We need a passive sports arm for people who have lost a hand and most of the forearm but kept the elbow. They want to lift at the gym, ride and paddle, and swap tools on the way. Our own prosthetics workshop will build and service it, about 40 a year, each to a scan of one wearer, so anything that changes from person to person has to be easy to remake. Price it in the middle: no luxury item, but it can't feel cheap.

The limb on file ends about 90 mm below the elbow axis. In its liner it's an 80 by 72 mm oval at 55 mm below the axis and 58 mm round at 92 mm. The liner is a bought locking type with an M10 thread in its end cap. Tools come with the usual 1/2-20 UNF stud. The tool face should sit 270 to 350 mm from the elbow axis, to match the other arm. The elbow must still move from nearly straight (10 degrees) to a right angle. Keep the whole thing, liner and one tool fitting included, under 1.1 kg.

It should hold 10 kg with the forearm level, take a 220 N pull along the arm and 10 N m of twist at the tool, and not break below 70 N m of bending at the wrist. The wearer has one hand, so putting the arm on, taking it off and changing a tool must all work with that hand and no spanner. Tools need to go in at different angles, quarter turns at the least, and mustn't rattle. Nothing may let go because it brushed against a bench. Expect sweat, rain, grit and a rinse under the tap.

**Design reasoning**

**1. What the loads come to**

- Distances run from the elbow axis. I put the tool face at 310 mm.
- 10 kg held level is 98 N × 0.31 m = 30 N m at the elbow. The socket tips about the stump's end, 85 mm out, so the back of the elbow takes 98 × 225 / 85 = 260 N.
- For 70 N m at the wrist I assume a force 55 mm beyond the tool face. That is 590 N at 119 mm from the wrist joint, and 137 N m at a joint 113 mm further back.
- One hand does everything, so no step may need one hand to hold and another to turn.

**2. Holding on to a short stump**

The M10 in the liner could take a lanyard or a toothed pin. A lanyard has to be threaded through the socket and pulled tight while the arm is pushed on, which is awkward with one hand. A pin clicks in by itself, so I use one with four teeth 4.5 mm apart.

The pin holds along the arm but not against tipping. The socket does that with three features:
- A closed cup, 0.8 mm smaller all round than the limb in its liner. Its oval carries twist.
- Two wings beside the elbow, with foam pads.
- A 12 mm webbing strap behind the elbow. A cam buckle lets one hand tighten or slacken it.

The front rim is cut back to 50 mm, with flared corners and a 2 mm rounded lip, so the upper arm can close on it.

**3. A lock that a bench can't open**

A hardened pawl slides across the pin. At rest its 10 mm hole stands 2.1 mm off centre, so its edge reaches 1 mm into the teeth. At 220 N the lip shears over about 8.3 × 0.7 mm, which is 38 MPa. The pull presses the lock body onto the socket's floor, so its screws don't carry it.

The spring has 0.7 mm wire, 3.3 mm mean diameter and 10 coils, about 5.8 N/mm. It gives 10 N at rest and 22 N at full stroke. The pin is free at about 16 N. The button ends 1 mm below the surface in a 16 mm dish, so a flat object can't press it. Pawl, button and screw weigh about 21 g, so a shock must exceed about 60 times gravity to throw them.

**4. Three shells instead of one**

A single print from elbow to wrist would save two joints. But the lock screws to the far side of the socket's floor, and the coupling's screws are driven from inside the forearm; neither could be reached. So the arm is split.

- The socket ends in a 72 mm spigot, 28.5 mm long.
- A band slides over it with 0.25 mm a side and takes eight radial M4 screws.
- The band's flange is held to the forearm by eight axial M4 screws on a 58 mm circle.

Putting the spigot straight into the forearm would save a print and eight screws. I keep the band because the fit, the key and the button's guide then sit in one 36 mm tall piece, which can be reprinted alone.

The forearm is 80 mm across with a 2.5 mm wall. At 137 N m that is 137,000 / 11,400 = 12 MPa, against about 48 for dry PA12. The screws are the harder part. If the flange tips about its rim, the worst insert sees about 590 N; about its centre, 1,180 N. Hence 12 mm inserts in posts, tied to the wall by a hoop and ribs.

**5. Changing a tool with one hand**

- *Screwing the stud into the wrist.* To resist 10 N m of unscrewing it must be tightened to more than that each time. It then also stops at one angle only.
- *A bayonet.* It locks in the direction in which the tool twists, so it needs a second lock.
- *A plug on each tool, drawn in by cams.* I choose this. The stud is tightened once at the bench.

The plug is 39.7 mm across. Two levers, 120 degrees either side of a clamp knob, turn cams into its groove and draw it 2.1 mm into a 35 N/mm wave washer, which gives 74 N of preload. The cams go 12 degrees past centre, so a pull shuts them harder. At 220 N each cam carries (220 + 74) / 2 = 147 N along the arm, or 170 N square to the 60 degree flank.

Eight splines carry the twist: 10 N m / (8 × 10.9 mm) = 115 N each. They give 45 degree steps once the plug is drawn 12 mm out and turned. A ball plunger holds the plug while the hand moves to the levers, and O-rings keep open levers where they are left. The knob's screw stands in a neck of the plug. It takes up side play and keeps the tool in if both levers are knocked open.

**6. Making forty, each different**

- *Socket, band, forearm, coupling, knob:* PA12 powder prints. A laminated socket would need a cast for each wearer. Round joints are printed upright.
- *Coupling:* printed with 0.4 mm of stock. The bore and its floor are milled in one set-up and the pivot holes are drilled from them, because 0.2 mm of error there changes the preload by 7 N.
- *Plug:* turned and fluted 7075, hard anodised.
- *Pawl and ratchet pin:* 420 stainless, hardened.
- *Levers, lock body, slide, button:* acetal, which runs without grease. The body and levers are milled, the slide is laser-cut and the button turned.
- *Lock cover and strap anchor:* laser-cut 304. Pivot pins and clamp screw are turned 303. The pawl spring is coiled from 304 wire, and webbing and foam are cut to shape.
- *Bought:* liner, cam buckle, binding posts, wave washer, ball plunger, O-rings, E-clips, screws, washers and 26 brass inserts.

There are no cables or hoses.

**7. Assembly and service**

1. Melt the inserts into socket, forearm and coupling. Fit the lock body, pawl and spring, slide and cover.
2. Fit buckle, strap and pads.
3. Fit washer, plug, plunger, levers, pins and clips to the coupling.
4. Screw the coupling to the forearm from inside, at 0.8 N m.
5. Screw on the band, slide it over the spigot and fit the radial screws, all M4 at 0.35 N m with thread locker.
6. Pass the button through the band and screw it to the pawl. Fit the knob.
7. Screw the pin into the liner and click it home.

For service the button comes out first, then the radial screws; the lock is then open to view.

**8. Check against the brief**

The model below, and the parts and steps above, still lack the wider strap pad, the steel nuts and the stronger buckle and wings called for here; no arm goes to a wearer until all are in, unless the buyer's answer on the 70 N m spares the buckle and wings.

| Target | Verdict |
|---|---|
| Tool face 270 to 350 mm | Met: 310 mm |
| Under 1.1 kg | Met so far: budget 870 g; the shapes as drawn come nearer 960 g, which leaves 140 g for the parts still lacking |
| Elbow 10 to 90 degrees | To be tested at fitting: it is drawn for 6 to 103 degrees, and the rim is estimated to touch at about 96 |
| 10 kg held level | Missed for long holds. The strap presses 260 / (12 × 63) = 0.34 MPa on the arm, bearable only briefly, and a load hung 55 mm beyond the tool face raises the 260 N to 320 N; 3 kg gives 0.1 MPa. The strap needs a stiff-backed pad 50 mm wide, which brings the 320 N down to 320 / (50 × 63) = 0.1 MPa if it bears all over; how much of it does at a right angle, how long that can be borne, and the pad's room behind the bending elbow, are to be tried at fitting. The wing's root, estimated at 20 MPa, is to be tested |
| 220 N pull | The pawl's lip holds by calculation, at 38 MPa, where even soft 420 yields in shear only near 200; the acetal cams at 170 N each and the liner's grip on the skin are to be tested |
| 10 N m twist | Splines hold: 115 N on about 7.4 × 1.7 mm is 9 MPa, well under PA12's 48; the grip on the limb is to be tested. Against unscrewing, the stud relies on its bench tightening, whose torque, above 10 N m, has to be set |
| 70 N m at the wrist | Missed at the strap and wings. At the joints, not met warm and wet if they tip about their centres; otherwise to be tested. Insert pull-out at the band is estimated at 1,325 N, and 1,060 N warm and wet, against 590 to 1,180 N. The coupling's four M5 see 720 to 1,560 N against 1,590 and 1,270 N. The socket's spigot sees 156 N m, or 17 MPa before its holes, where the peak has to be worked out. On a wearer, strap and wings give way first: the strap takes 590 × 280 / 85 = 1,940 N, or 970 N a side against the buckle's 600 N, and the wing's root would see at least 120 MPa. Buckle and wings must be made stronger, unless the buyer, still to be asked, means the 70 N m for the wrist alone. Steel nuts on washers behind the nylon must replace the inserts in the forearm's posts and those for the coupling's four M5; their room, and the nylon's strength under them and under the screws' heads, have to be worked out |
| One-handed use | To be tested: about 25 N to click in, 17 to 31 N at a lever |
| Quarter turns | Met: 45 degree steps |
| No rattle | To be tested: along the arm the plug is held up to a 74 N push, then moves 0.4 mm onto its stop. In roll the splines have 0.25 mm a side, about 1.3 degrees each way, which only the knob's clamping takes up |
| No accidental release | Met for flat contact: sunk button, and the knob backs up the levers; a snag on a latch lever's foot or the buckle's lever is to be tested |
| Sweat, rain, grit | To be tested: nothing is sealed, so water must run out past the plug, and grit and sweat can reach the lock and its 420 steel |
| Middle price | Not costed: parts and workshop hours have to be priced at 40 a year, and the buyer asked for a figure |
| Limb and threads | Met as drawn: 80 by 72 mm at 55 mm, 58 mm round at 92 mm; M10 pin, 1/2-20 plug |
| Easy to remake | Met: socket and forearm are reprinted, strap and pads cut anew; lock, band and coupling stay |

design.py (build123d, millimetres) builds the pieces and their assembly, and ends with product, the parts list, where each made piece names the folder of its shop programs. Its other words: bodies: what moves as one, the first standing still; joins: how the copies of a body hold; joints: a tree, each at 0 in the pose drawn; after: joints that move first; holds_by: the pair that keeps a setting, or hand, or load; lifted: off the floor for this move; flexible: thin and springy; stops: copies that meet at the end of a range; followers: pushed along until they touch; springs: their two ends; order: each copy with the way it comes from, and how far; show: about six seconds of the product at work; stands: false if it is held, hung or bolted down; mounted: what a wall, door or bench holds; comes_out: pulls right out; flexes: a piece that bends as the hinge; in_place: wound, tied or threaded where it sits; carries: the load of its use; yearly: how many are made in a year; spec: the ratings, loads, sizes and flows of such a product; turn: leaves its place by turning; aside: pushed off its place meanwhile; tools: tool points with their payload. Part 1 of 2:

FILE: design.py
"""Passive below-elbow sports prosthesis: pin-locked liner, printed socket and forearm, cam-latched tool coupling."""

import math
from itertools import accumulate

from build123d import *


# Arm frame: Z runs from the elbow axis to the wrist, X toward the body, Y toward the front of the arm.
DROOP = 7
ROLL = 22.5
ELBOW_RANGE = (-30, 67)  # 6 to 103 degrees of flexion

# Liner as worn. Rows: z and y of the front, z and y of the back, half width, and how far its outer side reaches up the arm.
LINER_ROWS = [
    (-69, 108, -128, 24, 49, 7),
    (-50, 88, -102, 9, 46, 4),
    (-31, 69, -77, -5, 44, 1),
    (-21, 62, -56, -17, 42, 0),
    (-12, 59, -36, -28, 39, 0),
    (-4, 55, -17, -35, 37, 0),
    (1, 49, -4, -39, 36, 0),
    (8, 50, 6, -39, 36, 0),
    (14, 50, 13, -43, 36, 0),
    (22, 47, 22, -44, 36, 0),
    (31, 42, 31, -43, 37, 0),
    (43, 42, 43, -42, 37, 0),
    (55, 40, 55, -40, 36, 0),
    (68, 37, 68, -37, 34, 0),
    (82, 33, 82, -33, 32, 0),
    (92, 29, 92, -29, 29, 0),
    (99, 25, 99, -25, 25, 0),
]
STUMP_ROWS = LINER_ROWS[-5:-1]  # the oval stump fills the socket, which so has a long hold on it
LINER_TIP = [(80, 33, 80, -33, 32, 0), (86, 29, 86, -29, 28, 0), (89, 21, 89, -21, 21, 0)]  # the wall thickens to a cushion
LINER_WALL, LINER_SECTIONS = 3, 38
STITCH_W, STITCH_H, STITCH_ANGLE, STITCH_END_Z = 7, 0.5, 24, 38  # flat seam of the knitted cover, counted from the back
HEM_L = 3
LINER_END_Z = LINER_ROWS[-1][0]
CAP_D, CAP_FACE_D, CAP_HUB_D, CAP_HUB_L = 48, 38, 20, 8

# Socket. Rows: z, half width, front, back, and how far the two front corners flare beyond that oval.
SHELL_ROWS = [(-11, 44.5, 44.5, 44.5, 0), (3, 43.5, 43.5, 43.5, 0), (16, 43.5, 43.5, 43.5, 2), (30, 43.5, 44.5, 44, 4.5),
              (39, 43.5, 45.5, 45, 2.5), (49, 43.5, 45, 44.5, 0), (59, 42.5, 42.5, 41.5, 0), (68, 39, 39, 36, 0)]
WING_BORE_R = 40.5
MOUTH_ROWS = [*((z, WING_BORE_R, WING_BORE_R, WING_BORE_R, flare) for z, flare in ((-12, 0), (3, 0), (15, 1.5))),
              (29, 37, 42, 42, 6), (38, 36, 42.5, 42, 4), (47, 36, 42, 41, 1)]  # the inside opens like a bell toward the front rim
SHELL_SECTIONS, SHELL_SEAM_ROW, SHELL_SEAM_DEPTH = 20, SHELL_ROWS[3], 0.3

# Trim line: angle from the inner side toward the front, and z. In front it follows the upper arm as that lies when the elbow is fully bent.
TRIM = [(270, 38), (299, 37), (318, 33), (335, 26), (344, 14), (346, 2), (349, -5), (359, -8), (13, -6), (20, 2),  # inner wing
        (24, 12), (32, 24), (45, 35), (59, 43), (74, 48), (90, 50), (107, 48),  # front rim
        (120, 43), (131, 35), (138, 26), (145, 18), (156, 9), (168, 0), (179, -6), (193, -8), (210, -8), (221, -8), (226, -3),  # outer wing
        (225, 6), (214, 13), (207, 20), (210, 26), (223, 32), (241, 37)]  # window for the elbow's point
TRIM_R = (30, 55)
RIM_ROUND, LIP_ROUND = 0.8, 2  # the rim's outer edge, and the one toward the limb
TUBE_D, SOCKET_END_Z = 80, 100
WALL = 2.5
FLOOR_Z, FLOOR_T, FLOOR_R = 104, 8.5, 26
GRIP, CAVITY_SECTIONS = 0.8, 24  # the cavity is the stump's own oval, this much smaller all round
CUP_BACK = [(35.5, 81), (31.5, 93), (FLOOR_R, 102)]  # r, z of the cup's outside
FLOOR_HOLE, FLOOR_FUNNEL, FENCE = 10, 25, 1.5  # the funnel's throat overhangs the lock's mouth, so the pin meets no ledge

# Elbow strap: polyester webbing of 2.5 kN over a foam pad, sewn round a steel anchor inside the outer wing.
# It runs through a cam buckle on the inner wing: the other hand pulls the tail to any tightness, and lifts the cam's lever to slacken it.
# 20 mm of slack lets the elbow's point pass.
STRAP_W, STRAP_TILT, STUD_Z, STUD_ANGLE = 12, 4, 2, 176
STRAP_T, STRAP_R, STRAP_Y = 1, 34.5, -6.5  # inside radius and centre of its way round the arm
STRAP_LOOP_R, STRAP_LAP_ARC, STRAP_LAP = 1.7, 22, STRAP_T + 0.1  # both ends are folded back and bar-tacked
STRAP_FALL_R, STRAP_TAIL_ANGLE, STRAP_TAIL_L, STRAP_HEM_L = 14, 45, 24, 10  # the tail's folded end is a grip, and can't run out of the buckle
STRAP_PAD_RUN = 6  # the pad runs on past both ends of the arc
STUD_SEAT_R, STUD_SEAT_D = 43.4, 9.4
BINDER_D, BINDER_L, BINDER_HEAD_D, BINDER_HEAD_T = 6, 4, 10, 1  # tapped through, so no screw bottoms; both heads lie under the wing pads
ANCHOR_R, ANCHOR_T, ANCHOR_W, ANCHOR_EYE, ANCHOR_CORNER = 39, 1.5, 17, 6, 3.5
ANCHOR_BEND, ANCHOR_BEND_R, ANCHOR_NECK, ANCHOR_SLOT, ANCHOR_BAR = 26, 1.5, 3, 2.5, 4
ANCHOR_ROOM_R, ANCHOR_ROOM_ANGLE, ANCHOR_ROOM_ARC = 41.3, 195, 80
BUCKLE_SEAT_R, BUCKLE_LAND_X, BUCKLE_SCREW_X, BUCKLE_POST_SUNK = 45, 12, 4, 6
BUCKLE_LAND_L, BUCKLE_LAND_CORNER = 42, 5  # the land runs on as a rib over the wing's root, which the strap bends and twists
BUCKLE_X, BUCKLE_T, BUCKLE_GAP, BUCKLE_CHEEK_T, BUCKLE_CHEEK_H = (-5, 18), 2.5, 13, 1.2, (4.5, 10.5)
BUCKLE_PIVOT, BUCKLE_PIN_D, BUCKLE_SWING = (13, 7.7), 2, 20
BUCKLE_HUB_D, BUCKLE_NOSE, BUCKLE_LEVER, BUCKLE_CAM_T = 5, (1.4, -2.9), (13, -1), 3  # about the pivot
PAD_R, PAD_T, PAD_Z, PAD_W, PAD_CORNER = 38, 3, 11, 30, 7  # foam over both bones of the elbow, squeezed by a third
PAD_ARC, PAD_ANGLES = 30, (4, 181)

# Liner lock, with X toward the release button
LOCK_CLOCK = 22.5
LOCK_Z = FLOOR_Z + FLOOR_T
LOCK_OUTLINE = [(-23, 8.5), (-9, 17), (9, 17), (19, 11.5)]  # one half
LOCK_CORNER, LOCK_BORE, LOCK_FUNNEL = 4, 8, 1.5
LOCK_BASE = 6.5  # the plain bore is longer than the gap between two of the pin's teeth
LOCK_SCREW_X, LOCK_SCREW_Y = 14, 26
GATE_W, GATE_CORNER, INSIDE_R = 10.6, 2.2, 1.6
COVER_T, COVER_HOLE = 1.5, 11
SLIDE_T = 1  # acetal under the steel cover, so the pawl slides on acetal all round
PAWL_W, PAWL_T, PAWL_CORNER = 18, 6, 2.5
PAWL_TAIL, PAWL_NOSE, PAWL_NECK_W, PAWL_NECK_L = 13, 14, 7, 6
PAWL_HOLE, PAWL_RELIEF, PAWL_LIP = 10, 13, 0.7
PAWL_OFFSET, PAWL_STROKE, PAWL_PLAY = 2.1, 2.1, 0.2
PAWL_THREAD, PAWL_TAP_DRILL, PAWL_TAP_DEPTH, PAWL_DRILL_DEPTH = 3, 2.5, 8, 10
LOCK_T = LOCK_BASE + PAWL_T + 2 * PAWL_PLAY
PAWL_Z = LOCK_Z + LOCK_BASE + PAWL_PLAY
SPRING_D, SPRING_WIRE, SPRING_COILS = 4, 0.7, 10  # the pawl lets go at 16 N
SPRING_L, SPRING_FREE = 12, 13.7
SPRING_SEAT_D, SPRING_SEAT_L, SPRING_NOTCH_W = 4.2, 4, 7
SPRING_X = PAWL_OFFSET - PAWL_TAIL + SPRING_SEAT_L - SPRING_L
BUTTON_D, BUTTON_FLOOR, BUTTON_BORE = 10, 10, 6
BUTTON_SUNK, DISH_D, DISH_ANGLE = 1, 16, 80  # it lies below the shell, in a dish that only a fingertip enters
BUTTON_X, BUTTON_Z = PAWL_OFFSET + PAWL_NOSE + PAWL_NECK_L, PAWL_Z + PAWL_T / 2
GUIDE_BORE, BUTTON_NOTCH_W = 11, 13

# Ratchet pin with the M10 stud of a locking liner
PIN_THREAD, PIN_PITCH, PIN_STUD_L = 10, 1.5, 12.5
PIN_RELIEF_D, PIN_RELIEF_L = 7.8, 2.5
PIN_COLLAR_D, PIN_COLLAR_L, PIN_FLATS, PIN_FILLET = 14, 3, 12, 1
PIN_D, PIN_ROOT_D, PIN_TIP_D, PIN_NOSE_L, PIN_TIP_R = LOCK_BORE - 0.2, 5.6, 3, 6.5, 1
TEETH, TOOTH_PITCH, TOOTH_ROOT, TOOTH_LAND = 4, 4.5, 1.2, 0.4  # nose and ramps stand 21 degrees to the axis, and click in with about 25 N
LAST_CLICK = 0.3  # the last tooth has passed the pawl by this much when the liner meets the floor
TOOTH_Z = [FLOOR_T + LOCK_T + LAST_CLICK + k * TOOTH_PITCH for k in range(TEETH)]
PIN_L = TOOTH_Z[-1] + TOOTH_LAND + PIN_NOSE_L

# Band and forearm. The band is screwed to posts in the forearm, and slides over the socket's spigot.
BAND_D, BAND_L, SEAM = 81, 33, 0.6
BUTTON_L = BAND_D / 2 - BUTTON_SUNK - BUTTON_X
FLANGE_T, FLANGE_HOLE, PILOT_L = 4, 42, 3
SPIGOT_D, SPIGOT_L, SPIGOT_PLAY = 72, 28.5, 0.25
KEY_W, KEY_L, KEY_ANGLE = 4, 8, 112.5
RADIAL_SCREWS, RADIAL_Z, RADIAL_SEAT_R, RADIAL_SEAT_D = 8, 110, 40.3, 8
RADIAL_INSERT_R, RADIAL_BOSS_R, RADIAL_BOSS_D = 35.9, FLOOR_R - 1, 10
FOREARM_Z = SOCKET_END_Z + BAND_L
TAPER_Z, WRIST_Z, WRIST_D = 222, 246, 66
END_WALL, SHOULDER_L, RIB_T, RIB_H = 7.5, 8, 2.5, 3
POST_D, POST_L, POST_CIRCLE, GUSSET_L = 10, 15, 58, 32
POST_PAIRS, POST_CLOCK, POST_STEP = 4, 60, 30  # in pairs, clear of the release button and of the way to the coupling's screws
HOOP_R, HOOP_T = 29, 2.5  # ties the posts together, and lets the driver pass to the coupling's screws
PIPS, PIP_D, PIP_ANGLE = [(230, 40), (237, 36.5)], 3.5, 112.5  # z and r of two pips on top of the taper

# Coupling, with X toward the clamp knob and z = 0 at its back
COUPLING_D, COUPLING_L, COUPLING_ROUND, COUPLING_CLOCK = 70, 64, 4, 172.5
MOUNT_CIRCLE, STEP_D, STEP_L, STEP_FLAT = 45, 34, 3, 15.5
BORE_D, BORE_FLOOR_Z, MOUTH = 40, 21.1, 1  # milled after printing; the floor is the washer's seat and the plug's stop
TAIL_BORE_D = 26.2
WASHER_BORE, WASHER_T, WASHER_WAVES, WASHER_GAP = 33, 0.46, 3, 4  # a split wave spring that clings in the bore; its gap in degrees
WASHER_FREE, WASHER_FITTED, WASHER_RATE = 5, 2.9, 35  # 74 N with the levers shut
WASHER_BITE = 0.2  # its crests are drawn this far into the plug that they press on
SCALLOP_R, SCALLOP_FLOOR = 35, 22.5
CHEEK_Z, CHEEK_END_Z, CHEEK_T = 35, 60, 5
CHEEK_CORNER, CHEEK_EDGE = 2.5, 1
CHEEK_RIB_L, CHEEK_RIB_H, CHEEK_RIB_R = 3.5, 1, 38.5  # the rib ends clear of the pivot pin's E-clip
SADDLE_Z, SADDLE_W = 12, 15
SLOT_PLAY, SLOT_Z, SLOT_END_Z, SLOT_MOUTH_Z, STOP_R = 0.25, 26, 54, 23, 33
SLOT_LEAD_W, SLOT_LEAD_L = 1, 2  # leads the lever's O-ring in between the cheeks
INDEX_ANGLE, INDEX_Z, INDEX_L, INDEX_D = 6, 44, 32, 2.4
VENT_D, VENT_MOUTH_D, VENT_Z, VENT_ANGLE = 4, 6, 43, 24
POCKET_R, POCKET_DEPTH, POCKET_ARC, POCKET_ANGLES = (19, 31.5), 18, 54, (90, 180, 270)
CELL_R, CELL_Z, CELL_ARC, CELL_ANGLE = (23.5, 32), (23, 59), 46, 40

# Latch levers, drawn about the pivot with X toward the tool and Y outward. Acetal slides dry on the plug's steep flank, so one thumb shuts them.
LEVER_ANGLES = (120, -120)
PIVOT_R, PIVOT_Z, PIVOT_D = 27.5, 44, 5
LEVER_T, LEVER_BACK_R, LEVER_TAIL_Z, LEVER_ROUND = 10, 41.5, 0.7, 2.1
FOOT_R, FOOT_ROOT_L, FOOT_TIP_L = 52, 13, 9
LEVER_NOSE = [(6, 7), (CHEEK_Z - PIVOT_Z, LEVER_BACK_R - PIVOT_R)]  # this face stops the open lever
LEVER_THROAT, CAM_ARC = -19, (-25, -90, 165)  # the cam's front is cut back, so that it clears the bore when open
CAM_R, CAM_THROW = 13, 4.5
FLANK, PAST_CENTRE, LEVER_SWING = 60, 12, 100  # a pull on the plug shuts the cam harder
CAM_X = -CAM_THROW * math.sin(math.radians(FLANK - PAST_CENTRE))
CAM_Y = -CAM_THROW * math.cos(math.radians(FLANK - PAST_CENTRE))
SLOT_W = LEVER_T + 2 * SLOT_PLAY
BLOCK_W = SLOT_W + 2 * CHEEK_T
PIVOT_PLAY, PIVOT_HEAD_D, PIVOT_HEAD_T, PIVOT_END = 0.05, 8, 1.2, 1.5
PIVOT_FLOAT = 0.5  # end play, so that the clip goes on whatever the width as printed
PIVOT_GRIP = BLOCK_W - PIVOT_HEAD_T + PIVOT_FLOAT
RING_BORE, RING_CORD, RING_SQUEEZE = 6, 2.5, 0.4  # an O-ring in the lever's side presses on the cheek
RING_SEAT_D = RING_BORE + 2 * RING_CORD - 0.1  # the seat grips the ring's outside and holds it clear of the pin
RING_SEAT_L = RING_CORD - RING_SQUEEZE - 2 * SLOT_PLAY
ECLIP_GROOVE_D, ECLIP_GROOVE_W = 4, 0.75  # DIN 6799 4
ECLIP_T, ECLIP_D, ECLIP_GAP = 0.7, 9, 3.3

# Tool plug
PLUG_PLAY, PLUG_L, TAIL_L = 0.3, 40, 25
PLUG_LEAD_R, PLUG_LEAD_L = 0.6, 1
SPLINE_PLAY = 0.25
PLUG_D, TAIL_D = BORE_D - PLUG_PLAY, TAIL_BORE_D - 2 * SPLINE_PLAY
PLUG_Z = BORE_FLOOR_Z + WASHER_FITTED - TAIL_L
STOP_D, STOP_GAP = 32, 0.4  # a collar inside the washer takes a hard push; the cams need 0.1 of the gap to go over centre
STOP_L = WASHER_FITTED - STOP_GAP
GROOVE_R, GROOVE_ROOT_R, GROOVE_EDGE = CAM_R, 10.8, 1.5
GROOVE_Z = PIVOT_Z + CAM_X + (PIVOT_R + CAM_Y - GROOVE_ROOT_R - GROOVE_R) / math.tan(math.radians(FLANK)) - PLUG_Z
GROOVE_APEX_R = GROOVE_ROOT_R + GROOVE_R - GROOVE_R / math.cos(math.radians(FLANK))
GROOVE_HALF = (PLUG_D / 2 - GROOVE_APEX_R) / math.tan(math.radians(FLANK))
GROOVE_EDGE_L = GROOVE_EDGE * math.tan(math.radians(FLANK / 2))
NECK_D, NECK_W = 22, 8  # the knob's screw stands in this neck, and holds the tool even if both levers are knocked open
TOOL_THREAD, TOOL_PITCH = 12.7, 1.27  # 1/2-20 UNF, the stud of terminal devices
PLUG_CORE_D, PLUG_CORE_L = 13, 44

# Splines in the coupling enter the plug's flutes and carry the tool's twist. Both are pointed, so the plug finds the nearest step
FLUTES, FLUTE_W, FLUTE_L, FLUTE_ROOT_R = 8, 6, 12, 8.7
FLUTE_CORNER, FLUTE_FLARE, FLUTE_CLOCK = 2.1, 1.5, 22.5
SPLINE_Z, SPLINE_POINT_L, SPLINE_TIP_W = 10, 2, 0.8

# A ball plunger behind the cam groove's edge holds the plug against the washer with about 10 N while the one hand shuts the levers
DETENT_THREAD, DETENT_PITCH, DETENT_L, DETENT_BALL, DETENT_STROKE = 6, 1, 14, 3.5, 1  # GN 615 M6
DETENT_SLOT_W, DETENT_SLOT_L = 1, 1.5
DETENT_ANGLE, DETENT_BITE, DETENT_AHEAD = 180, 0.8, 1.6
DETENT_R = PLUG_D / 2 - DETENT_BITE + DETENT_STROKE
DETENT_Z = PLUG_Z + GROOVE_Z - GROOVE_HALF - GROOVE_EDGE_L + WASHER_FREE - WASHER_FITTED + DETENT_AHEAD

# Clamp knob and its screw
KNOB_Z, KNOB_FOOT_R, KNOB_CLOCK = 14, 36, -93
NECK_Z = KNOB_Z - PLUG_Z
KNOB_WINGS, KNOB_R, KNOB_WAIST, KNOB_HOLLOW_R = 3, 16, 7, 24
KNOB_T, KNOB_CORNER, KNOB_EDGE = 10, 2, 1
KNOB_HUB_D, KNOB_HUB_L = 18, 7
CLAMP_THREAD, CLAMP_PITCH, CLAMP_INSERT_R = 8, 1.25, 34.5
CLAMP_TURNS, CLAMP_TURNS_OUT = 2, 17  # to free the plug, and to come off
DOG_D, DOG_L, CLAMP_NECK_D, CLAMP_NECK_L = 6, 3, 6.2, 2.5  # the flat tip takes up the plug's play
KNURL_D, KNURL_L, KNURL_GRIP = 8, 8, 0.1  # the knob's hole is milled to size
CLAMP_L = KNOB_FOOT_R + KNURL_L - NECK_D / 2

# Fasteners: clearance holes, heat-set inserts as (thread, length), and washers
# The ratchet pin, the plunger and every screw but the knob's go in with a thread locker for plastics: M3 at 0.3, M4 at 0.35 and M5 at 0.8 N m.
CLEAR = {3: 3.4, 4: 4.5, 5: 5.5}
INSERT_M3, INSERT_M4, INSERT_M6, INSERT_M8 = (3, 4), (4, 6), (6, 10), (8, 12)
POST_INSERT, MOUNT_INSERT = (4, 12), (5, 12)  # those of the forearm's posts and of the coupling are long, as they take the arm's bending
M4_WASHER_T, M5_WASHER_T = 0.8, 1
SUNK_HEAD_D = 8.96  # ISO 10642 M4
LEAD_IN, INSERT_LEAD_IN, PRINT_PLAY = 0.5, 0.3, 0.2
PRINT_STOCK = 0.4  # left on printed faces that are then cut to size

UP = (Align.CENTER, Align.CENTER, Align.MIN)
DOWN = (Align.CENTER, Align.CENTER, Align.MAX)
OUT = (Align.MIN, Align.CENTER, Align.MIN)


def radial(r, angle, z):
    """A place on the arm's wall, with its Z pointing outward and its X toward the elbow."""
    return Rot(0, 0, angle) * Pos(r, 0, z) * Rot(0, 90, 0)


def tangent(r, angle):
    """A place on the arm's wall, with its Z pointing outward and its X round the arm."""
    return radial(r, angle, 0) * Rot(0, 0, 90)


def polar(r, angle):
    return Vector(r, 0).rotate(Axis.Z, angle)


def spread(count, first=0):
    return [first + 360 * k / count for k in range(count)]


def mirrored(half):
    """A closed outline from its upper half."""
    return [*half, *((x, -y) for x, y in reversed(half))]


def even(rows, count):
    """Rows at even steps, on curves that pass through the given ones and never overshoot them."""
    steps = [math.dist(a, b) for a, b in zip(rows, rows[1:])]
    rates = [[(v - u) / h for u, v in zip(a, b)] for a, b, h in zip(rows, rows[1:], steps)]
    slopes = [rates[0], *([2 * p * q / (p + q) if p * q > 0 else 0 for p, q in zip(a, b)] for a, b in zip(rates, rates[1:])), rates[-1]]
    out = []
    for i in range(count):
        s, k = i * sum(steps) / (count - 1), 0
        while k < len(steps) - 1 and s > steps[k]:
            s, k = s - steps[k], k + 1
        t, h = s / steps[k], steps[k]
        out.append([(1 + 2 * t) * (1 - t) ** 2 * a + t * (1 - t) ** 2 * h * p + t * t * (3 - 2 * t) * b + t * t * (t - 1) * h * q
                    for a, b, p, q in zip(rows[k], rows[k + 1], slopes[k], slopes[k + 1])])
    return out


def across(front_z, front_y, back_z, back_y, half_width, lean=0):
    """The plane of a section across the limb, with its X toward the back, and the section's half depth and half width."""
    front, back = Vector(0, front_y, front_z), Vector(0, back_y, back_z)
    square = Vector(1, 0, 0).cross(front - back).normalized()
    return Plane((front + back) / 2, x_dir=back - front, z_dir=square - Vector(lean / half_width, 0, 0)), (front - back).length / 2, half_width


def ring(plane, a, b, flare=0):
    points = []
    for t in map(math.radians, spread(16)):
        spot = Vector(a * math.cos(t), b * math.sin(t))
        points.append(plane.from_local_coords(spot + spot.normalized() * flare * math.sin(2 * t) ** 2 * (spot.X < 0)))
    return Face(Wire([Edge.make_spline(points, periodic=True, parameters=list(range(len(points) + 1)))]))


def oval(*row, inset=0):
    """A section across the limb, from its front to its back."""
    plane, half_depth, half_width = across(*row)
    return ring(plane, half_depth - inset, half_width - inset)


def flared(z, half_width, front, back, flare, inset=0):
    """A section across the socket: an oval with fuller front corners."""
    plane, half_depth, _ = across(z, front, z, -back, half_width)
    return ring(plane, half_depth - inset, half_width - inset, flare)


def stitch(*row):
    """The section of the liner's seam, which stands a little proud of that oval."""
    plane, half_depth, half_width = across(*row)
    cos, sin = math.cos(math.radians(STITCH_ANGLE)), -math.sin(math.radians(STITCH_ANGLE))
    spot, normal = Vector(half_depth * cos, half_width * sin), Vector(half_width * cos, half_depth * sin)
    place = Plane(plane.from_local_coords(spot), x_dir=plane.from_local_coords(normal) - plane.origin, z_dir=plane.z_dir)
    return place * Face(Wire.make_polygon([(-1, -STITCH_W / 2), (STITCH_H, -STITCH_W / 2), (STITCH_H, STITCH_W / 2), (-1, STITCH_W / 2)]))


def turned(points):
    """The half section (r, z) of a round piece, ready to be revolved about Z."""
    return Plane.XZ * Face(Wire.make_polygon(points))


def sector(radii, heights, middle, arc):
    """A piece of a ring about Z."""
    (r0, r1), (z0, z1) = radii, heights
    return Solid.revolve(Rot(0, 0, middle - arc / 2) * turned([(r0, z0), (r1, z0), (r1, z1), (r0, z1)]), arc, Axis.Z)


def insert_hole(size, beyond=1):
    """Room for a heat-set insert below z = 0, and for the screw's tip beyond it."""
    d, length = size
    seat, tip = (d + 1) / 2, (d + PRINT_PLAY) / 2
    return Solid.revolve(turned([(0, 1), (seat + INSERT_LEAD_IN, 1), (seat + INSERT_LEAD_IN, 0), (seat, -INSERT_LEAD_IN), (seat, -length),
                                 (tip, -length), (tip, -length - beyond), (0, -length - beyond)]), 360, Axis.Z)


def drill_point(d):
    """Height of a 118 degree drill's point."""
    return d / 2 / math.tan(math.radians(59))


def drilled(d, depth):
    """A blind hole below z = 0, with the drill's point."""
    return Solid.revolve(turned([(0, 0), (d / 2, 0), (d / 2, -depth), (0, -depth - drill_point(d))]), 360, Axis.Z)


def step_outline(play):
    """The coupling's centring step, with the flat that clocks it."""
    return Face(Wire.make_circle(STEP_D / 2 + play)).split(Plane.YZ.offset(-STEP_FLAT - play))


PAWL_RELIEF_L = PAWL_T - PAWL_LIP - drill_point(PAWL_RELIEF - PAWL_HOLE)
STRAP = Pos(0, 0, STUD_Z) * Rot(STRAP_TILT, 0, 0)
STRAP_CENTRE = Vector(0, STRAP_Y)
ANCHOR_NORMAL = STUD_ANGLE + ANCHOR_BEND
ANCHOR_LEG_R = STRAP_R + STRAP_T / 2 + STRAP_LOOP_R + STRAP_CENTRE.dot(polar(1, ANCHOR_NORMAL))  # its bent leg lies in line with the strap's loop
ANCHOR_KNEE = (ANCHOR_LEG_R - (ANCHOR_R + ANCHOR_T / 2) * math.cos(math.radians(ANCHOR_BEND))) / math.sin(math.radians(ANCHOR_BEND))
ANCHOR_FLAT = ANCHOR_KNEE - (ANCHOR_BEND_R + ANCHOR_T / 2) * math.tan(math.radians(ANCHOR_BEND / 2))
ANCHOR_LEG = Pos(ANCHOR_FLAT, 0, -ANCHOR_BEND_R) * Rot(0, ANCHOR_BEND, 0) * Pos(0, 0, ANCHOR_BEND_R)
ANCHOR, BUCKLE = tangent(ANCHOR_R, STUD_ANGLE), tangent(BUCKLE_SEAT_R, 0)
BUCKLE_POST = BUCKLE * Pos(BUCKLE_SCREW_X, 0, -BUCKLE_POST_SUNK)
PADS = [Rot(0, 0, a) * Pos(0, 0, PAD_Z) for a in PAD_ANGLES]
LOCK_SCREWS = [Pos(i * LOCK_SCREW_X / 2, j * LOCK_SCREW_Y / 2) for i in (1, -1) for j in (1, -1)]
POST_ANGLES = [a + step for a in spread(POST_PAIRS, POST_CLOCK) for step in (0, POST_STEP)]
POSTS = [Rot(0, 0, a) * Pos(POST_CIRCLE / 2, 0) for a in POST_ANGLES]
MOUNTS = [Rot(0, 0, a) * Pos(MOUNT_CIRCLE / 2, 0) for a in spread(4, 45)]
LOCK = Rot(0, 0, LOCK_CLOCK)
WRIST = Pos(0, 0, WRIST_Z) * Rot(0, 0, COUPLING_CLOCK)
PIVOTS = [Rot(0, 0, a) * Plane((PIVOT_R, 0, PIVOT_Z), x_dir=(0, 0, 1), z_dir=(0, 1, 0)).location for a in LEVER_ANGLES]


def past_mouth(distance):
    """The liner's row at that distance beyond its mouth."""
    mouth, below = LINER_ROWS[:2]
    return tuple(m + (m - b) * distance / math.dist(mouth[:2], below[:2]) for m, b in zip(mouth, below))


def make_liner():
    outer, inner = even(LINER_ROWS, LINER_SECTIONS), [past_mouth(1), *LINER_ROWS[1:-3], *LINER_TIP]
    with BuildPart() as liner:
        loft([oval(*row) for row in outer])
        loft([stitch(*row) for row in outer if row[2] < STITCH_END_Z])
        loft([oval(*row, inset=LINER_WALL) for row in even(inner, LINER_SECTIONS)], mode=Mode.SUBTRACT)
        with Locations((0, 0, LINER_END_Z)):
            Cylinder(CAP_HUB_D / 2, CAP_HUB_L, align=DOWN, mode=Mode.SUBTRACT)
    return liner.part


def make_liner_hem():
    """The edge of the liner's mouth, which stays on the upper arm."""
    with BuildPart() as hem:
        loft([oval(*past_mouth(d)) for d in (HEM_L, 0)])
        loft([oval(*past_mouth(d), inset=LINER_WALL) for d in (HEM_L + 1, -1)], mode=Mode.SUBTRACT)
    return hem.part


def make_liner_cap():
    height = FLOOR_Z - LINER_END_Z
    with BuildPart() as cap:
        Cone(CAP_D / 2, CAP_FACE_D / 2, height, align=UP)
        Cylinder(CAP_HUB_D / 2, CAP_HUB_L, align=DOWN)
        Hole(PIN_THREAD / 2)
    return cap.part


def pin_profile():
    """(r, z) of the ratchet pin from its collar to its tip: ramps toward the tip, square flanks toward the liner."""
    points = [(PIN_COLLAR_D / 2, PIN_COLLAR_L - LEAD_IN), (PIN_COLLAR_D / 2 - LEAD_IN, PIN_COLLAR_L), (PIN_D / 2, PIN_COLLAR_L)]
    for z in TOOTH_Z:
        points += [(PIN_D / 2, z - TOOTH_PITCH + TOOTH_LAND), (PIN_ROOT_D / 2, z - TOOTH_ROOT), (PIN_ROOT_D / 2, z), (PIN_D / 2, z)]
    return [*points, (PIN_D / 2, PIN_L - PIN_NOSE_L), (PIN_TIP_D / 2, PIN_L)]


def make_ratchet_pin():
    r, relief = PIN_THREAD / 2, PIN_RELIEF_D / 2
    stud = [(0, -PIN_STUD_L), (r - 1, -PIN_STUD_L), (r, 1 - PIN_STUD_L), (r, -PIN_RELIEF_L), (relief, -PIN_RELIEF_L), (relief, 0), (PIN_COLLAR_D / 2, 0)]
    with BuildPart() as pin:
        with BuildSketch(Plane.XZ) as section:
            Polygon(*stud, *pin_profile(), (0, PIN_L), align=None)
            fillet(section.vertices().sort_by_distance((PIN_D / 2, PIN_COLLAR_L, 0))[0], PIN_FILLET)
            fillet(section.vertices().sort_by_distance((PIN_TIP_D / 2, PIN_L, 0))[0], PIN_TIP_R)
        revolve(axis=Axis.Z)
        with Locations(*(Rot(0, 0, a) * Pos(PIN_FLATS / 2, 0) for a in (90, 270))):  # spanner flats
            Box(PIN_COLLAR_D, PIN_COLLAR_D, PIN_COLLAR_L, align=OUT, mode=Mode.SUBTRACT)
    return pin.part


def cavity_rows():
    """The flared mouth, then the stump's oval less the grip, then the seat of the liner's cap."""
    stump = [(z, half - GRIP, front - GRIP, -back - GRIP, 0) for z, front, _, back, half, _ in STUMP_ROWS]
    cap = [(z, r, r, r, 0) for z, r in ((LINER_END_Z, CAP_D / 2 + LEAD_IN), (FLOOR_Z, CAP_FACE_D / 2 + LEAD_IN))]
    return [*MOUTH_ROWS, *stump, *cap]


def trim_face():
    """The trim line as a band of radial rulings, which cuts the wall square all round."""
    line = [polar(WING_BORE_R, angle) + (0, 0, z) for angle, z in (*TRIM, TRIM[0])]
    run = [0, *accumulate((b - a).length for a, b in zip(line, line[1:]))]
    rings = [Edge.make_spline([polar(r, angle) + (0, 0, z) for angle, z in TRIM], periodic=True, parameters=run) for r in TRIM_R]
    return Face.make_surface_from_curves(*rings)


def pad_shape(radii):
    """A wing pad's outline between two radii."""
    with BuildPart(mode=Mode.PRIVATE) as shape:
        add(sector(radii, (-PAD_W / 2, PAD_W / 2), 0, PAD_ARC))
        fillet([e for e in shape.edges() if abs(e.length - radii[1] + radii[0]) < 0.01], PAD_CORNER)
    return shape.part


def buckle_seat():
    """The flat land on the inner wing that the buckle lies on."""
    with BuildPart(mode=Mode.PRIVATE) as seat:
        with BuildSketch(Plane(BUCKLE)):
            with Locations((BUCKLE_X[0], -STRAP_W / 2)):
                RectangleRounded(BUCKLE_LAND_X - BUCKLE_X[0], BUCKLE_LAND_L, BUCKLE_LAND_CORNER, align=Align.MIN)
        extrude(amount=-2 * WALL)
        Cylinder(WING_BORE_R + 1, 2 * BUCKLE_LAND_L, mode=Mode.SUBTRACT)
    return STRAP * seat.part


def make_socket():
    r, bore_r, spigot, end, tube_z = TUBE_D / 2, TUBE_D / 2 - WALL, SPIGOT_D / 2, SOCKET_END_Z + SPIGOT_L, SHELL_ROWS[-2][0]
    fence_inside, fence_outside = (offset(lock_outline(), PRINT_PLAY + w) for w in (0, FENCE))
    pad_seat, pad_room, land = pad_shape((PAD_R, WING_BORE_R + 2)), pad_shape((PAD_R - 2 * PAD_T, PAD_R)), buckle_seat()
    seam = extrude(flared(*SHELL_SEAM_ROW, inset=-WALL) - flared(*SHELL_SEAM_ROW, inset=SHELL_SEAM_DEPTH), SEAM / 2, both=True)
    cavity = loft([flared(*row) for row in even(cavity_rows(), CAVITY_SECTIONS)])
    with BuildPart() as socket:
        loft([flared(*row) for row in even(SHELL_ROWS, SHELL_SECTIONS)])
        revolve(turned([(0, tube_z), (r, tube_z), (r, SOCKET_END_Z - SEAM), (r - SEAM, SOCKET_END_Z), (spigot, SOCKET_END_Z),
                        (spigot, end - LEAD_IN), (spigot - LEAD_IN, end), (0, end)]), Axis.Z)

        with BuildSketch(Plane.XZ):  # room round the cup and for the lock
            with BuildLine():
                Spline(*CUP_BACK)
                Polyline(CUP_BACK[-1], (FLOOR_R, LOCK_Z), (0, LOCK_Z), (0, end), (spigot - WALL, end), (spigot - WALL, SOCKET_END_Z - WALL),
                         (bore_r, SOCKET_END_Z - SHOULDER_L), (bore_r, CUP_BACK[0][1]), CUP_BACK[0])
            make_face()
        revolve(axis=Axis.Z, mode=Mode.SUBTRACT)
        with Locations(*(radial(RADIAL_BOSS_R, a, RADIAL_Z) for a in spread(RADIAL_SCREWS))):  # they also tie the floor to the spigot
            Cylinder(RADIAL_BOSS_D / 2, spigot - 1 - RADIAL_BOSS_R, align=UP)
        with BuildSketch(Plane(LOCK).offset(LOCK_Z)):  # fence that locates the lock
            add(fence_outside)
            add(fence_inside, mode=Mode.SUBTRACT)
        extrude(amount=FENCE)
        with Locations(Rot(0, 0, KEY_ANGLE) * Pos(spigot - 2 * WALL, 0, end - KEY_L)):  # keyway
            Box(3 * WALL, KEY_W + 2 * SPIGOT_PLAY, KEY_L, align=OUT, mode=Mode.SUBTRACT)
        with BuildSketch(Plane(radial(spigot - 2 * WALL, LOCK_CLOCK, end))):  # notch for the release button
            SlotCenterToCenter(2 * (end - BUTTON_Z), BUTTON_NOTCH_W)
        extrude(amount=3 * WALL, mode=Mode.SUBTRACT)
        with Locations(Pos(0, 0, FLOOR_Z) * Rot(180, 0, 0)):  # funnel for the pin
            CounterSinkHole(FLOOR_HOLE / 2, FLOOR_FUNNEL / 2, FLOOR_T, 90)
        with Locations(*(LOCK * Pos(0, 0, LOCK_Z) * screw for screw in LOCK_SCREWS)):
            add(insert_hole(INSERT_M3, 1.5), mode=Mode.SUBTRACT)
        with Locations(*(radial(RADIAL_INSERT_R, a, RADIAL_Z) for a in spread(RADIAL_SCREWS))):
            add(insert_hole(INSERT_M4, 2), mode=Mode.SUBTRACT)

        add(cavity, mode=Mode.SUBTRACT)
        add(max(socket.part.split(trim_face(), Keep.ALL), key=lambda s: s.volume), mode=Mode.REPLACE)
        rim, outside, inside = socket.faces().filter_by(GeomType.BSPLINE).sort_by(SortBy.AREA)
        fillet([e for e in rim.edges() if e in inside.edges()], LIP_ROUND)
        fillet([e for e in rim.edges() if e in outside.edges()], RIM_ROUND)

        with Locations(*PADS):
            add(pad_seat)
            add(pad_room, mode=Mode.SUBTRACT)
        anchor_room = (-ANCHOR_W, ANCHOR_W / 2 + LEAD_IN)
        add(STRAP * sector((PAD_R - 1, ANCHOR_ROOM_R), anchor_room, ANCHOR_ROOM_ANGLE, ANCHOR_ROOM_ARC), mode=Mode.SUBTRACT)
        with Locations(STRAP * ANCHOR * Pos(0, 0, ANCHOR_T)):  # flat under the anchor
            Cylinder(STUD_SEAT_D / 2, WALL / 2, align=UP)
        with Locations(STRAP * radial(STUD_SEAT_R, STUD_ANGLE, 0)):
            Cylinder(STUD_SEAT_D / 2, WALL, align=UP, mode=Mode.SUBTRACT)  # washer seat
            Hole((BINDER_D + PRINT_PLAY) / 2, 2 * WALL)
        add(seam, mode=Mode.SUBTRACT)  # fine seam between the wings and the bulge
        add(land)
        with Locations(STRAP * BUCKLE_POST):
            Cylinder((BINDER_HEAD_D + PRINT_PLAY) / 2, 2 * WALL, align=DOWN, mode=Mode.SUBTRACT)
            Hole((BINDER_D + PRINT_PLAY) / 2, BUCKLE_POST_SUNK + 1)
    return socket.part


def taut(rounds):
    """Straights and arcs of a band that lies round these (centre, radius), anticlockwise where the radius is positive; its ends have none."""
    straights = []
    for (a, ra), (b, rb) in zip(rounds, rounds[1:]):
        side = math.degrees(math.atan2((b - a).Y, (b - a).X) + math.asin((ra - rb) / (b - a).length)) - 90
        straights.append(Edge.make_line(a + polar(ra, side), b + polar(rb, side)))
    arcs = [Edge.make_tangent_arc(a @ 1, a % 1, b @ 0) for a, b in zip(straights, straights[1:])]
    return [straights[0], *(edge for pair in zip(arcs, straights[1:]) for edge in pair)]


def strap_way():
    """The middle of the webbing: lap, loop round the anchor, back of the elbow, the buckle's lip, tail and hem."""
    def on_buckle(x, height):
        return (BUCKLE * Pos(x, 0, height)).position

    middle, lap_side = STRAP_R + STRAP_T / 2, ANCHOR_NORMAL + STRAP_LAP_ARC
    into_bar = math.sqrt((STRAP_LOOP_R - STRAP_T / 2) ** 2 - (ANCHOR_T / 2) ** 2)
    loop = (ANCHOR * ANCHOR_LEG * Pos(ANCHOR_NECK + ANCHOR_SLOT + into_bar, 0, ANCHOR_T / 2)).position
    over = BUCKLE_T + STRAP_T / 2
    fall = on_buckle(BUCKLE_X[1], over - STRAP_FALL_R)

    def on_tail(out, along):
        return fall + Vector(STRAP_FALL_R + out, along).rotate(Axis.Z, STRAP_TAIL_ANGLE)

    return taut([(STRAP_CENTRE + Vector(middle + STRAP_LAP, STRAP_T).rotate(Axis.Z, lap_side), 0), (STRAP_CENTRE, -middle - STRAP_LAP),
                 (loop, -STRAP_LOOP_R), (STRAP_CENTRE, middle), (on_buckle(BUCKLE_X[0], 0), over), (fall, STRAP_FALL_R),
                 (on_tail(STRAP_LOOP_R, STRAP_TAIL_L), -STRAP_LOOP_R), (on_tail(STRAP_LAP, STRAP_TAIL_L - STRAP_HEM_L), 0)])


def strap_pad_way():
    """The middle of the foam, inside the webbing's arc round the elbow."""
    arc, r = max(strap_way(), key=lambda edge: edge.length), STRAP_R - PAD_T / 2
    start, end = (STRAP_CENTRE + (arc @ k - STRAP_CENTRE).normalized() * r for k in (0, 1))
    return taut([(start - arc % 0 * STRAP_PAD_RUN, 0), (STRAP_CENTRE, r), (end + arc % 1 * STRAP_PAD_RUN, 0)])


def make_strap():
    way = strap_way()
    with BuildPart() as strap:
        with BuildSketch():
            trace(way, STRAP_T)
        extrude(amount=STRAP_W / 2, both=True)
    return strap.part


def make_strap_pad():
    way = strap_pad_way()
    with BuildPart() as pad:
        with BuildSketch():
            trace(way, PAD_T)
        extrude(amount=STRAP_W / 2, both=True)
    return pad.part


def anchor_eye():
    """The anchor's flat end round the binding post, up to its bend."""
    with BuildSketch() as eye:
        Polygon(*reversed(mirrored([(-ANCHOR_EYE, ANCHOR_EYE * 2 / 3), (ANCHOR_EYE / 2, ANCHOR_W / 2), (ANCHOR_FLAT, ANCHOR_W / 2)])), align=None)
        fillet([v for v in eye.vertices() if v.X < ANCHOR_FLAT - 0.01], ANCHOR_CORNER)
        Circle((BINDER_D + PRINT_PLAY) / 2, mode=Mode.SUBTRACT)
    return eye.sketch


def anchor_leg():
    """The anchor's slotted end, from its bend."""
    with BuildSketch() as leg:
        Rectangle(ANCHOR_NECK + ANCHOR_SLOT + ANCHOR_BAR, ANCHOR_W, align=(Align.MIN, Align.CENTER))
        fillet(leg.vertices().group_by(Axis.X)[-1], ANCHOR_T)
        with Locations((ANCHOR_NECK + ANCHOR_SLOT / 2, 0)):
            RectangleRounded(ANCHOR_SLOT, STRAP_W + 1, ANCHOR_T / 3, mode=Mode.SUBTRACT)
    return leg.sketch


def make_strap_anchor():
    with BuildPart() as anchor:
        extrude(anchor_eye(), ANCHOR_T, dir=(0, 0, 1))
        revolve(anchor.faces().sort_by(Axis.X)[-1], Axis((ANCHOR_FLAT, 0, -ANCHOR_BEND_R), (0, 1, 0)), ANCHOR_BEND)
        extrude(ANCHOR_LEG * anchor_leg(), ANCHOR_T)
    return anchor.part


def make_buckle():
    """The cam buckle's frame: a base with a round mouth and a countersunk hole, two cheeks and the cam's pin."""
    (mouth, end), (low, high), width = BUCKLE_X, BUCKLE_CHEEK_H, BUCKLE_GAP + 2 * BUCKLE_CHEEK_T
    with BuildPart() as frame:
        with BuildSketch(Plane.XZ) as side:
            Polygon((mouth - BUCKLE_T, 0), (end, 0), (end, high), (2 * BUCKLE_PIVOT[0] - end, high), (mouth - BUCKLE_T, low), align=None)
            fillet([v for v in side.vertices() if v.Y > 0], BUCKLE_T)
        extrude(amount=width / 2, both=True)
        with BuildSketch(Plane.XZ):  # the strap's way between the cheeks
            add(side.sketch_local)
            with Locations((mouth, 0)):
                Circle(BUCKLE_T, mode=Mode.SUBTRACT)
                Rectangle(end - mouth, BUCKLE_T, align=(Align.MIN, Align.MIN), mode=Mode.SUBTRACT)
            with Locations(BUCKLE_PIVOT):
                Circle(BUCKLE_PIN_D / 2, mode=Mode.SUBTRACT)
        extrude(amount=BUCKLE_GAP / 2, both=True, mode=Mode.SUBTRACT)
        with Locations((BUCKLE_SCREW_X, 0, BUCKLE_T)):
            CounterSinkHole(CLEAR[4] / 2, SUNK_HEAD_D / 2, BUCKLE_T, 90)
    return frame.part


def make_buckle_cam():
    """The strap's pull drags its nose under the pivot. Its lever is lifted to let go, so the ribs can only press it shut."""
    with BuildPart() as cam:
        with BuildSketch(Plane.XZ):
            Circle(BUCKLE_HUB_D / 2)
            for tip in (BUCKLE_NOSE, BUCKLE_LEVER):
                SlotCenterPoint(Vector(tip) / 2, tip, BUCKLE_CAM_T)
            Circle(BUCKLE_PIN_D / 2 + 0.05, mode=Mode.SUBTRACT)
        extrude(amount=BUCKLE_GAP / 2 - PRINT_PLAY, both=True)
    return cam.part


def make_pad():
    with BuildPart() as pad:
        add(pad_shape((PAD_R - PAD_T, PAD_R)))
    return pad.part


def lock_outline():
    with BuildSketch() as outline:
        Polygon(*reversed(mirrored(LOCK_OUTLINE)), align=None)
        fillet(outline.vertices(), LOCK_CORNER)
    return outline.sketch


def lock_channel():
    """The pawl's way, with the spring's notch behind it and the gate for its neck in front."""
    back, front, side = PAWL_OFFSET - PAWL_TAIL - PAWL_STROKE, PAWL_OFFSET + PAWL_NOSE, PAWL_W / 2 + PAWL_PLAY
    beyond = LOCK_OUTLINE[-1][0] + LOCK_CORNER
    half = [(SPRING_X, SPRING_NOTCH_W / 2), (back, SPRING_NOTCH_W / 2), (back, side), (front, side), (front, GATE_W / 2), (beyond, GATE_W / 2)]
    with BuildSketch() as channel:
        Polygon(*reversed(mirrored(half)), align=None)
        fillet([v for v in channel.vertices() if abs(abs(v.Y) - side) < 0.01], GATE_CORNER)
        fillet([v for v in channel.vertices() if abs(v.X - SPRING_X) < 0.01], INSIDE_R)
    return channel.sketch


def make_lock_body():
    with BuildPart() as body:
        extrude(lock_outline(), LOCK_T)
        extrude(Pos(0, 0, LOCK_BASE) * lock_channel(), LOCK_T, mode=Mode.SUBTRACT)
        with Locations(Rot(180, 0, 0)):  # the end of the socket's funnel
            CounterSinkHole(LOCK_BORE / 2, LOCK_BORE / 2 + LOCK_FUNNEL, LOCK_T, 90)
        with Locations((0, 0, LOCK_BASE)):  # the teeth ride over this chamfer on their way out
            CounterSinkHole(LOCK_BORE / 2, LOCK_BORE / 2 + LEAD_IN, LOCK_BASE, 90)
        with Locations(*LOCK_SCREWS):
            Hole(CLEAR[3] / 2)
    return body.part


def make_lock_cover(thickness=COVER_T):
    with BuildPart() as cover:
        extrude(lock_outline(), thickness)
        Hole(COVER_HOLE / 2)
        with Locations(*LOCK_SCREWS):
            Hole(CLEAR[3] / 2)
    return cover.part


def make_lock_slide():
    return make_lock_cover(SLIDE_T)


def pawl_outline():
    half = [(-PAWL_TAIL, PAWL_W / 2), (PAWL_NOSE, PAWL_W / 2), (PAWL_NOSE, PAWL_NECK_W / 2), (PAWL_NOSE + PAWL_NECK_L, PAWL_NECK_W / 2)]
    with BuildSketch() as outline:
        Polygon(*reversed(mirrored(half)), align=None)
        fillet([v for v in outline.vertices() if abs(abs(v.Y) - PAWL_W / 2) < 0.01], PAWL_CORNER)
        fillet([v for v in outline.vertices() if abs(v.X - PAWL_NOSE) < 0.01 and abs(abs(v.Y) - PAWL_NECK_W / 2) < 0.01], INSIDE_R)
    return outline.sketch


def make_pawl():
    with BuildPart() as pawl:
        extrude(pawl_outline(), PAWL_T)
        Hole(PAWL_HOLE / 2)
        with Locations(Rot(180, 0, 0)):  # leaves a lip that drops between the teeth
            add(drilled(PAWL_RELIEF, PAWL_RELIEF_L), mode=Mode.SUBTRACT)
        with Locations(radial(PAWL_TAIL, 180, PAWL_T / 2)):
            add(drilled(SPRING_SEAT_D, SPRING_SEAT_L), mode=Mode.SUBTRACT)
        with Locations(radial(PAWL_NOSE + PAWL_NECK_L, 0, PAWL_T / 2)):  # M3 for the button
            add(drilled(PAWL_TAP_DRILL, PAWL_DRILL_DEPTH), mode=Mode.SUBTRACT)
            Hole(PAWL_THREAD / 2, PAWL_TAP_DEPTH)
    return pawl.part


def make_pawl_spring():
    with BuildPart() as spring:
        Cylinder(SPRING_D / 2, SPRING_L, align=UP)
        Hole(SPRING_D / 2 - SPRING_WIRE)
    return spring.part


def make_button():
    with BuildPart() as button:
        Cylinder(BUTTON_D / 2, BUTTON_L, align=UP)
        chamfer(button.edges().filter_by(GeomType.CIRCLE), LEAD_IN)
        with Locations((0, 0, BUTTON_L)):
            CounterBoreHole(CLEAR[3] / 2, BUTTON_BORE / 2, BUTTON_L - BUTTON_FLOOR)
    return button.part


def make_band():
    r, bore, pilot = BAND_D / 2, SPIGOT_D / 2 + SPIGOT_PLAY, TUBE_D / 2 - WALL - SPIGOT_PLAY
    flange, end = BAND_L - FLANGE_T, BAND_L + PILOT_L
    with BuildPart() as band:
        revolve(turned([(FLANGE_HOLE / 2, flange), (bore, flange), (bore, LEAD_IN), (bore + LEAD_IN, 0), (r - SEAM, 0), (r, SEAM), (r, BAND_L - SEAM),
                        (r - SEAM, BAND_L), (pilot, BAND_L), (pilot, end - LEAD_IN), (pilot - LEAD_IN, end), (pilot - WALL, end),
                        (pilot - WALL, BAND_L), (FLANGE_HOLE / 2, BAND_L)]), Axis.Z)
        with Locations(Rot(0, 0, KEY_ANGLE) * Pos(bore - WALL, 0, flange - KEY_L)):  # key that clocks it on the socket
            Box(WALL + 1, KEY_W, KEY_L, align=OUT)
        with Locations(Rot(0, 0, KEY_ANGLE) * Pos(pilot - 2 * WALL, 0, BAND_L)):  # keyway in the pilot
            Box(3 * WALL, KEY_W + 2 * SPIGOT_PLAY, PILOT_L, align=OUT, mode=Mode.SUBTRACT)
        with Locations(*(Pos(0, 0, BAND_L) * post for post in POSTS)):
            Hole(CLEAR[4] / 2, FLANGE_T)
        with Locations(radial(r, LOCK_CLOCK, BUTTON_Z - SOCKET_END_Z)):  # guide and dish of the release button
            CounterSinkHole(GUIDE_BORE / 2, DISH_D / 2, 3 * WALL, DISH_ANGLE)
        with Locations(*(radial(RADIAL_SEAT_R, a, RADIAL_Z - SOCKET_END_Z) for a in spread(RADIAL_SCREWS))):
            Cylinder(RADIAL_SEAT_D / 2, WALL, align=UP, mode=Mode.SUBTRACT)  # seat of the button head
            Hole(CLEAR[4] / 2, 2 * WALL)
    return band.part

def make_forearm():
    r, bore, wrist_r = TUBE_D / 2, TUBE_D / 2 - WALL, WRIST_D / 2
    wall_z, hoop_z = WRIST_Z - END_WALL, FOREARM_Z + PILOT_L + LEAD_IN
    wall_r = wrist_r + (r - wrist_r) * END_WALL / (WRIST_Z - TAPER_Z) - WALL
    with BuildPart() as forearm:
        revolve(turned([(bore, FOREARM_Z + LEAD_IN), (bore + LEAD_IN, FOREARM_Z), (r - SEAM, FOREARM_Z), (r, FOREARM_Z + SEAM), (r, TAPER_Z),
                        (wrist_r, WRIST_Z), (0, WRIST_Z), (0, wall_z), (wall_r, wall_z), (bore, TAPER_Z), (bore, hoop_z + HOOP_T),
                        (HOOP_R, hoop_z + HOOP_T), (HOOP_R, hoop_z), (bore, hoop_z)]), Axis.Z)
        rib = turned([(POST_CIRCLE / 2, hoop_z), (r - 1, hoop_z), (r - 1, TAPER_Z), (wall_r + 1, wall_z + 1), (wall_r - RIB_H - 1, wall_z + 1),
                      (bore - RIB_H, TAPER_Z), (bore - RIB_H, FOREARM_Z + GUSSET_L), (POST_CIRCLE / 2, FOREARM_Z + POST_L)])
        for angle in POST_ANGLES:  # a rib runs from each post to the end wall
            extrude(Rot(0, 0, angle) * rib, RIB_T / 2, both=True)
        with Locations(*(Pos(0, 0, FOREARM_Z) * post for post in POSTS)):
            Cylinder(POST_D / 2, POST_L, align=UP)
        with Locations(*(Pos(0, 0, FOREARM_Z) * post * Rot(180, 0, 0) for post in POSTS)):
            add(insert_hole(POST_INSERT), mode=Mode.SUBTRACT)
        with Locations(Rot(0, 0, KEY_ANGLE) * Pos(bore - WALL, 0, FOREARM_Z)):  # key that clocks the band
            Box(WALL + 1, KEY_W, hoop_z - FOREARM_Z, align=OUT)

        extrude(WRIST * step_outline(PRINT_PLAY), END_WALL, dir=(0, 0, -1), mode=Mode.SUBTRACT)
        with Locations(*(WRIST * mount for mount in MOUNTS)):
            Hole(CLEAR[5] / 2, END_WALL)
        for z, top in PIPS:
            with Locations(radial(top - PIP_D / 2, PIP_ANGLE, z)):
                Sphere(PIP_D / 2)
                Cylinder(PIP_D / 2, PIP_D / 2, align=DOWN)
    return forearm.part


def cheek_block():
    """The raised seat of one lever, drawn about its pivot."""
    low, rear = SCALLOP_FLOOR - PIVOT_R - 1, CHEEK_Z - PIVOT_Z
    corner = (Align.MIN, Align.MIN, Align.CENTER)
    with BuildPart(mode=Mode.PRIVATE) as block:
        with Locations((rear, low)):
            Box(CHEEK_END_Z - CHEEK_Z, LEVER_BACK_R - PIVOT_R - low, BLOCK_W, align=corner)
        fillet(block.edges().filter_by(Axis.Z).group_by(Axis.Y)[-1], CHEEK_CORNER)
        fillet([e for face in block.faces().filter_by(Axis.Z) for e in face.edges() if e.center().Y > low + 0.1], CHEEK_EDGE)
        with Locations((rear, low)):
            Box(CHEEK_RIB_L, CHEEK_RIB_R - PIVOT_R - low, BLOCK_W + 2 * CHEEK_RIB_H, align=corner)
        with Locations((SADDLE_Z - PIVOT_Z, low)):  # the shut lever lies on this saddle
            Box(CHEEK_Z - SADDLE_Z, COUPLING_D / 2 - PIVOT_R - low, SADDLE_W, align=corner)
    return block.part


def cam_slot():
    """The lever's way through the wall, about its pivot; the open lever's nose lies on its sloping front wall."""
    a, b = (Vector(p).rotate(Axis.Z, -LEVER_SWING) for p in LEVER_NOSE)
    slope, back, stop_y = (b.Y - a.Y) / (b.X - a.X), LEVER_BACK_R - PIVOT_R, STOP_R - PIVOT_R
    rear, end, mouth, front, low = SLOT_Z - PIVOT_Z, SLOT_END_Z - PIVOT_Z, SLOT_MOUTH_Z - PIVOT_Z, CHEEK_END_Z - PIVOT_Z + 1, BORE_D / 2 - PIVOT_R - 2
    return Face(Wire.make_polygon([(rear, low), (end, low), (end, a.Y + (end - a.X) * slope), (a.X + (stop_y - a.Y) / slope, stop_y), (front, stop_y),
                                   (front, back + 1), (mouth, back + 1), (mouth, COUPLING_D / 2 - PIVOT_R), (rear, 1)]))


def slot_lead_in():
    """The section of the chamfers inside the two cheeks, about the pivot."""
    back = LEVER_BACK_R - PIVOT_R
    return Plane.YZ * Face(Wire.make_polygon(mirrored([(back - SLOT_LEAD_L, SLOT_W / 2), (back + SLOT_LEAD_L, SLOT_W / 2 + 2 * SLOT_LEAD_W)])))


def flute_outline(grow=0):
    """One flute seen from the tail's end, open to the outside, and that much larger all round."""
    with BuildSketch(mode=Mode.PRIVATE) as outline:
        with Locations((FLUTE_ROOT_R + FLUTE_W, 0)):
            RectangleRounded(2 * (FLUTE_W + grow), FLUTE_W + 2 * grow, FLUTE_CORNER + grow)
    return outline.sketch


def spline():
    """One pointed rib in the coupling's tail bore."""
    half, shoulder = FLUTE_W / 2 - SPLINE_PLAY, SPLINE_Z - SPLINE_POINT_L
    with BuildPart(mode=Mode.PRIVATE) as rib:
        extrude(Pos(0, 0, -STEP_L) * flute_outline(-SPLINE_PLAY), STEP_L + SPLINE_Z)
        with BuildSketch(Plane.YZ):
            Polygon((-half - 1, -STEP_L), (half + 1, -STEP_L), (half + 1, shoulder - 1), (SPLINE_TIP_W / 2, SPLINE_Z), (-SPLINE_TIP_W / 2, SPLINE_Z),
                    (-half - 1, shoulder - 1), align=None)
        extrude(amount=TAIL_BORE_D / 2 + 1, mode=Mode.INTERSECT)
    return rib.part


def make_coupling(stock=0):
    """With stock: the model that is printed, before its bore, the bore's floor and the pivot holes are cut to size."""
    r, block, rib = COUPLING_D / 2, cheek_block(), spline()
    with BuildPart() as coupling:
        Cylinder(r, COUPLING_L, align=UP)
        fillet(coupling.edges().sort_by(Axis.Z)[-1], COUPLING_ROUND)
        chamfer(coupling.edges().sort_by(Axis.Z)[0], SEAM)
        extrude(step_outline(0), STEP_L, dir=(0, 0, -1))
        chamfer(coupling.faces().sort_by(Axis.Z)[0].edges(), LEAD_IN)

        for pivot in PIVOTS:
            with Locations(pivot * Pos(0, SCALLOP_FLOOR + SCALLOP_R - PIVOT_R)):
                Cylinder(SCALLOP_R, COUPLING_D, mode=Mode.SUBTRACT)
            add(pivot * block)
            extrude(pivot * cam_slot(), SLOT_W / 2, both=True, mode=Mode.SUBTRACT)
            extrude(pivot * slot_lead_in(), CHEEK_END_Z - PIVOT_Z, both=True, mode=Mode.SUBTRACT)
            with Locations(pivot * Pos(0, 0, -BLOCK_W / 2) * Rot(180, 0, 0)):
                CounterBoreHole(PIVOT_D / 2 - stock, PIVOT_HEAD_D / 2 + PRINT_PLAY, PIVOT_HEAD_T, BLOCK_W)

        bore, tail, floor = BORE_D / 2 - stock, TAIL_BORE_D / 2, BORE_FLOOR_Z + stock
        revolve(turned([(0, -STEP_L), (tail, -STEP_L), (tail, BORE_FLOOR_Z - LEAD_IN), (tail + LEAD_IN + stock, floor), (bore, floor),
                        (bore, COUPLING_L - MOUTH - stock), (BORE_D / 2 + MOUTH, COUPLING_L), (0, COUPLING_L)]), Axis.Z, mode=Mode.SUBTRACT)
        with PolarLocations(0, FLUTES, FLUTE_CLOCK):
            add(rib)
        for angle in POCKET_ANGLES:  # pockets between the inserts
            add(sector(POCKET_R, (0, POCKET_DEPTH), angle, POCKET_ARC), mode=Mode.SUBTRACT)
        for side in (1, -1):  # the holes let powder and water out of two cells
            add(sector(CELL_R, CELL_Z, side * CELL_ANGLE, CELL_ARC), mode=Mode.SUBTRACT)
            with Locations(radial(r, side * VENT_ANGLE, VENT_Z)):
                CounterSinkHole(VENT_D / 2, VENT_MOUTH_D / 2, r - sum(CELL_R) / 2, 90)
            with Locations(Rot(0, 0, side * VENT_ANGLE) * Pos(sum(CELL_R) / 2, 0)):
                Cylinder(VENT_MOUTH_D / 2, CELL_Z[0], align=UP, mode=Mode.SUBTRACT)
        with Locations(Rot(0, 0, INDEX_ANGLE) * Pos(r - INDEX_D / 4, 0, INDEX_Z)):  # index rib, found by touch
            Cylinder(INDEX_D / 2, INDEX_L)
        with Locations(radial(CLAMP_INSERT_R, 0, KNOB_Z)):
            add(insert_hole(INSERT_M8, CLAMP_INSERT_R - INSERT_M8[1] - tail + 2), mode=Mode.SUBTRACT)
        with Locations(radial(CLAMP_INSERT_R, DETENT_ANGLE, DETENT_Z)):
            add(insert_hole(INSERT_M6, CLAMP_INSERT_R - INSERT_M6[1] - bore + 1), mode=Mode.SUBTRACT)
        with Locations(*(mount * Rot(180, 0, 0) for mount in MOUNTS)):
            add(insert_hole(MOUNT_INSERT), mode=Mode.SUBTRACT)
    return coupling.part
